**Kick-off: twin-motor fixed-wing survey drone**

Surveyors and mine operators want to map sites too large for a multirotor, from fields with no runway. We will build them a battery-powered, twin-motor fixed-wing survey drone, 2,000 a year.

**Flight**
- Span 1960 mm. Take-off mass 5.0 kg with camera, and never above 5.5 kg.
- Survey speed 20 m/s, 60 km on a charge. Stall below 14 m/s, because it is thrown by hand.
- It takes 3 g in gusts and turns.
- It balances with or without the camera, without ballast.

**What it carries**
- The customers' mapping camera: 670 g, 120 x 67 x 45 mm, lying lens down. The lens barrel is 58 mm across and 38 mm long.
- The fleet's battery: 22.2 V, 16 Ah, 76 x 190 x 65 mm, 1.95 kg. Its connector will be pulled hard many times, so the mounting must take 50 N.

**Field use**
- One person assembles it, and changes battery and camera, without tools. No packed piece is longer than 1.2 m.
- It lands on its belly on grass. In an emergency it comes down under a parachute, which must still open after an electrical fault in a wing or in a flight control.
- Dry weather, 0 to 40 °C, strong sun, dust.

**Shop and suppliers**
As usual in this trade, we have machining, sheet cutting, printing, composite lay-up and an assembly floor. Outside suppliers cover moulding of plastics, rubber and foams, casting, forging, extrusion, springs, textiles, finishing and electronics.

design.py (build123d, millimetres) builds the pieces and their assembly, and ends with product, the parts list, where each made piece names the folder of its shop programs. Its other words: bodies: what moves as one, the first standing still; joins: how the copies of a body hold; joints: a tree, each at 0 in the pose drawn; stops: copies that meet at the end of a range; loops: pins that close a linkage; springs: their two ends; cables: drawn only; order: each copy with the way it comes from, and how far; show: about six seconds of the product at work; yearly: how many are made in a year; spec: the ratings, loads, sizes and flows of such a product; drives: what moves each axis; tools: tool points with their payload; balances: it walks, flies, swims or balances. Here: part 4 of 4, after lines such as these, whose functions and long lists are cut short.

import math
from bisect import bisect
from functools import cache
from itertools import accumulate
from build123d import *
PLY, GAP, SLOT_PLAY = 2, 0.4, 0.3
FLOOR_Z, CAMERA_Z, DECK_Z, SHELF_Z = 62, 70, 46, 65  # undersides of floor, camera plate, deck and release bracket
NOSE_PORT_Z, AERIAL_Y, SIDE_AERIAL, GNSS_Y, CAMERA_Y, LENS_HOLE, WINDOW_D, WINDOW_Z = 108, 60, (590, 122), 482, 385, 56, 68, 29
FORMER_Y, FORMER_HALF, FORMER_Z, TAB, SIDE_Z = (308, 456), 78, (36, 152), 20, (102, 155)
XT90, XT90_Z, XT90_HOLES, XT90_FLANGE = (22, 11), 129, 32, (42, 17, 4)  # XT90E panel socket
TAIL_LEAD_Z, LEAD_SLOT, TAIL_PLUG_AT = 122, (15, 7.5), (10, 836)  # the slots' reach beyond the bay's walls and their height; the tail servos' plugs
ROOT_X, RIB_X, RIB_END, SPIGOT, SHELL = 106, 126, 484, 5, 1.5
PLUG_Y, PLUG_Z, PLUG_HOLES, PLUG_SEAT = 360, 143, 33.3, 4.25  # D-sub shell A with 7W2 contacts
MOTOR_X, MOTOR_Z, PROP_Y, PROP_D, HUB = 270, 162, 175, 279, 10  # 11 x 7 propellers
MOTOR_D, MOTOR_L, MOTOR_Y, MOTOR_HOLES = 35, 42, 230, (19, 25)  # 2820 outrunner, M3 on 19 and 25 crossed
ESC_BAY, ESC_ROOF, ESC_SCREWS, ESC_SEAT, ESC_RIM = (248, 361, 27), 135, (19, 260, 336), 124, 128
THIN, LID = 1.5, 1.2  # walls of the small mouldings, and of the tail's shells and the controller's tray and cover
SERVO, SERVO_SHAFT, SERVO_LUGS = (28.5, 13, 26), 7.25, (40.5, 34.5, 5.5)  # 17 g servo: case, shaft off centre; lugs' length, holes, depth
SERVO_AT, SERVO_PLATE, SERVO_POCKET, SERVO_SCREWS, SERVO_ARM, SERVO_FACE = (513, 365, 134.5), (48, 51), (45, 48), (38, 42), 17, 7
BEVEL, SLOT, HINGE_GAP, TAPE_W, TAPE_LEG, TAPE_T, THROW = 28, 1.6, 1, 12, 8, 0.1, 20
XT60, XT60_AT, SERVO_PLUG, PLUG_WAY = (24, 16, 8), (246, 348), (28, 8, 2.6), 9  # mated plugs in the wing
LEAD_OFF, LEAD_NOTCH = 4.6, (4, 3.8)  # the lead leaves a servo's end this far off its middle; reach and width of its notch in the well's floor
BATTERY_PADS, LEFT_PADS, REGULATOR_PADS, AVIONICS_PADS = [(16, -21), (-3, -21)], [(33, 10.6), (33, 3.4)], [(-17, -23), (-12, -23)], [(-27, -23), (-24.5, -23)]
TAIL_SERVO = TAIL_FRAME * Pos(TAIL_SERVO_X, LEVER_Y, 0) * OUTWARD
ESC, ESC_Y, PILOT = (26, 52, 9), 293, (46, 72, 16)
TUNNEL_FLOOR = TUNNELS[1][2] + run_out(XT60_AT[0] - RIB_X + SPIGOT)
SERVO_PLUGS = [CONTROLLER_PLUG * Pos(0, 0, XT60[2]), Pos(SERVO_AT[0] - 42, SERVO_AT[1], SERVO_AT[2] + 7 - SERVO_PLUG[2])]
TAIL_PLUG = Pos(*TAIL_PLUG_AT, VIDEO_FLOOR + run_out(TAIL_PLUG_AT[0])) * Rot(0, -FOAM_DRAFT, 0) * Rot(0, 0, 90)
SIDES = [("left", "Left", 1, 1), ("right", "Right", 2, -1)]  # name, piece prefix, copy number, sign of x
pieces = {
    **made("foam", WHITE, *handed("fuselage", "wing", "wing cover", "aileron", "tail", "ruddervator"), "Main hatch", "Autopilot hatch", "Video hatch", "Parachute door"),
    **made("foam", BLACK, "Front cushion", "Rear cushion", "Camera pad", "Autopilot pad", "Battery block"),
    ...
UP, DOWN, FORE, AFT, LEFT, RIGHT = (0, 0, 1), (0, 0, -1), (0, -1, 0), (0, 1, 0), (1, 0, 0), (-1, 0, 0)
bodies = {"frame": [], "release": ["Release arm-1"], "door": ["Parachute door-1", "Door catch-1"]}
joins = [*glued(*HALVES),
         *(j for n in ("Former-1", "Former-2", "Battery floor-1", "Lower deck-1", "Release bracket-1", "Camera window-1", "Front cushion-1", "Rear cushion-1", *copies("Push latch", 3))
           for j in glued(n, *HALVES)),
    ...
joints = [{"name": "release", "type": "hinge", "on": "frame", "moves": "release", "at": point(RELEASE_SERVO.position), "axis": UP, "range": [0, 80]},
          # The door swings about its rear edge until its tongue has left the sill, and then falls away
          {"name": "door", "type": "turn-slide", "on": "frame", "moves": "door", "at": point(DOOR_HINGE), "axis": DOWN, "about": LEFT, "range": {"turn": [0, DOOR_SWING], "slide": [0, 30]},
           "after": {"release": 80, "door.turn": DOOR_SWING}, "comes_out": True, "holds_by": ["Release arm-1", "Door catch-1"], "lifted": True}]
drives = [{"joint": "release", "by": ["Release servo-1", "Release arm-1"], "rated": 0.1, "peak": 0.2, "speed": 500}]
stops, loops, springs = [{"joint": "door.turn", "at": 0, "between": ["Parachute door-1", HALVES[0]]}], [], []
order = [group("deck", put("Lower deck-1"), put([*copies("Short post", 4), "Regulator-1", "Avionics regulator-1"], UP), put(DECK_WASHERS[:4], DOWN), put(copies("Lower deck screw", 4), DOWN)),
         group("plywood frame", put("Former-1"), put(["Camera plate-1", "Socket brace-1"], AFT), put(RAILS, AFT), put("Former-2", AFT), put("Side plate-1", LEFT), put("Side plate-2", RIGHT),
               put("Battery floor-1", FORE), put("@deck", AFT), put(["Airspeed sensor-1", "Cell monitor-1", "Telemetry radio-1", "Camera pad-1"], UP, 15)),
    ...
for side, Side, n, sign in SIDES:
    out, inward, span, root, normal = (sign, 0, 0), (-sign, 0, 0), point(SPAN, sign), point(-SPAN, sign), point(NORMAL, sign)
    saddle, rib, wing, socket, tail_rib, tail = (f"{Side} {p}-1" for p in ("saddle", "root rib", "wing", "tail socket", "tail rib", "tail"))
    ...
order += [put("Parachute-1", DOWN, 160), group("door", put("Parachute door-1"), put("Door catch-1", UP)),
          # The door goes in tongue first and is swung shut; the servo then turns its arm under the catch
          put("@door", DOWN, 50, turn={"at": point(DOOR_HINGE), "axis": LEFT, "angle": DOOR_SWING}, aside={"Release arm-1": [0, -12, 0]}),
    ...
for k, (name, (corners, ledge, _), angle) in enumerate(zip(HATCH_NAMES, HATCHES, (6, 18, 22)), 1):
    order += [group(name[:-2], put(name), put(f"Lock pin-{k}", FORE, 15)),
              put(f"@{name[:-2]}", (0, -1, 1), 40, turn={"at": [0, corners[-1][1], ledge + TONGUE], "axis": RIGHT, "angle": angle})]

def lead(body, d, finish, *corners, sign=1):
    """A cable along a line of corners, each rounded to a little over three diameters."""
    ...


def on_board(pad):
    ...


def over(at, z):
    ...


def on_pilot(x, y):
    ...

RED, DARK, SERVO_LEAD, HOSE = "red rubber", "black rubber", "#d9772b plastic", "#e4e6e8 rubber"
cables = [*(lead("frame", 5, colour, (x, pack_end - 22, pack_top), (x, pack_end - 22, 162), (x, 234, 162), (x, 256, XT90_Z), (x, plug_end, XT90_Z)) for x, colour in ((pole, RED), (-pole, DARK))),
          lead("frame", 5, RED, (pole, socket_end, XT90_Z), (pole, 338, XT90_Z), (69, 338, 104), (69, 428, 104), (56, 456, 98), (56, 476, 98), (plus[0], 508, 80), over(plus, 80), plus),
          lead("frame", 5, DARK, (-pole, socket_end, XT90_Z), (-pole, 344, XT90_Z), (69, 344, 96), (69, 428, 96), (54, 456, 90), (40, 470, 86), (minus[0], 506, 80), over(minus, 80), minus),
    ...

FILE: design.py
for side, _, _, sign in SIDES:
    back, tail_end = ROOT_X - PLUG_SEAT - 8, (TAIL_SERVO * Pos(-SERVO_SHAFT - SERVO[0] / 2, sign * LEAD_OFF, -20)).position
    wing, wing_back, esc_z, esc_end = f"{side} wing", ROOT_X + PLUG_SEAT + 8, ESC_ROOF - LID - ESC[2] / 2, ESC_Y + ESC[1] / 2
    (xt_x, xt_y), xt_z = XT60_AT, TUNNEL_FLOOR + XT60[2] / 2
    for pad, colour, x, s in zip(map(on_board, LEFT_PADS), (RED, DARK), (48, 43), (1, -1)):
        y, pin, turn = PLUG_Y + 7 * s, xt_y + 3.6 * s, MOTOR_X + 4 + 3.5 * s
        cables += [lead("frame", 3.4, colour, pad, over(pad, 90), (x, pad[1] - 16, 90), (x, 520, 90), (x + 11, 480, 128), (x + 11, 452, 128), (x + 23, 424, 128), (x + 23, y + 20, PLUG_Z), (x + 23, y, PLUG_Z),
                        (back, y, PLUG_Z), sign=sign),
                   lead(wing, 3.4, colour, (wing_back, y, PLUG_Z), (170, y, PLUG_Z), (210, pin, xt_z), (xt_x - XT60[0] / 2, pin, xt_z), sign=sign),
                   lead(wing, 3.4, colour, (xt_x + XT60[0] / 2, pin, xt_z), (turn, pin, xt_z), (turn, 325, esc_z), (turn, esc_end, esc_z), sign=sign)]
    (throttle_x, _, throttle_z), (servo_x, servo_y, servo_z) = (p.position + (0, 0, SERVO_PLUG[2] / 2) for p in SERVO_PLUGS)
    reach, (tail_x, tail_y, tail_z) = SERVO_PLUG[0] / 2, TAIL_PLUG.position + (0, 0, SERVO_PLUG[2] / 2)
    cables += [lead("frame", 2.6, SERVO_LEAD, on_pilot(16, 28), (16, 588, 140), (46, 560, 140), (48, 480, 121), (57, 452, 121), (70, 426, 119), (70, 376, 119), (74, PLUG_Y, 134), (80, PLUG_Y, PLUG_Z), (back, PLUG_Y, PLUG_Z), sign=sign),
               lead(wing, 1.6, SERVO_LEAD, (wing_back, PLUG_Y - 2, PLUG_Z + 1.5), (126, PLUG_Y - 2, PLUG_Z + 1.5), (150, PLUG_Y - 2, throttle_z), (210, xt_y, throttle_z), (throttle_x - reach, xt_y, throttle_z), sign=sign),
               lead(wing, 1.6, SERVO_LEAD, (throttle_x + reach, xt_y, throttle_z), (MOTOR_X - 4, xt_y, throttle_z), (MOTOR_X - 5, 339, throttle_z), (MOTOR_X - 7, 325, esc_z), (MOTOR_X - 7, esc_end, esc_z), sign=sign),
               lead(wing, 2, SERVO_LEAD, (wing_back, PLUG_Y + 2, PLUG_Z + 1.5), (126, PLUG_Y + 2, PLUG_Z + 1.5), (150, PLUG_Y + 2, throttle_z), (230, servo_y, throttle_z), (300, servo_y, servo_z),
                    (servo_x - reach, servo_y, servo_z), sign=sign),
               lead(wing, 2, SERVO_LEAD, (servo_x + reach, servo_y, servo_z), (SERVO_AT[0] + SERVO_FACE - SERVO[2], servo_y, servo_z), sign=sign),
               *(lead(wing, 2.5, DARK, (MOTOR_X + x, ESC_Y - ESC[1] / 2, esc_z), (MOTOR_X + x, 262, esc_z), (MOTOR_X + x, 251, MOTOR_Z - 18.5), (MOTOR_X + x, MOTOR_Y, MOTOR_Z - 18.5), sign=sign)
                 for x in (-3.5, 0, 3.5)),
               lead("frame", 2.2, SERVO_LEAD, on_pilot(11, 28), (11, 588, 132), (46, 650, TAIL_LEAD_Z), (46, 684, TAIL_LEAD_Z), (39, 764, TAIL_LEAD_Z), (39, 787, TAIL_LEAD_Z),
                    (tail_x, tail_y - reach - 10, tail_z), (tail_x, tail_y - reach, tail_z), sign=sign),
               lead("frame", 2.2, SERVO_LEAD, (tail_x, tail_y + reach, tail_z), (tail_x, 866, tail_z), (4, 900, 130), (4, 916, 136), tail_end, sign=sign)]

product = {
    "name": "Twin-motor V-tail survey drone, 1960 mm span",
    "yearly": 2000,
    "pieces": pieces,
    "bodies": bodies,
    "joins": joins,
    "joints": joints,
    "stops": stops,
    "loops": loops,
    "springs": springs,
    "drives": drives,
    "cables": cables,
    "order": order,
    "tools": [{"on": "Camera plate-1", "at": [0, CAMERA_Y, CAMERA_Z + PLY], "payload_kg": 0.67}],
    "balances": True,
    "show": [{"move": {"left propeller": 720, "right propeller": 720}, "seconds": 1, "steady": True},
             {"move": {"left propeller": 1800, "right propeller": 1800, "left aileron": THROW, "right aileron": -THROW, "left ruddervator": 12, "right ruddervator": -12}, "seconds": 1.2},
             {"move": {"left propeller": 2880, "right propeller": 2880, "left aileron": -THROW, "right aileron": THROW, "left ruddervator": -THROW, "right ruddervator": -THROW}, "seconds": 1.2},
             {"move": {"left propeller": 3600, "right propeller": 3600, "left aileron": 0, "right aileron": 0, "left ruddervator": 0, "right ruddervator": 0}, "seconds": 1},
             {"move": {"release": 80}, "seconds": 0.6},
             {"move": {"door.turn": 12}, "seconds": 1}],
    "spec": {"size": [1960, None, None], "grams": 5000, "volts": 22.2,
             "loads": [{"on": "Battery socket-1", "newtons": 50, "way": FORE, "at": [0, FORMER_Y[0], XT90_Z]}]},  # pulling the battery's plug
}
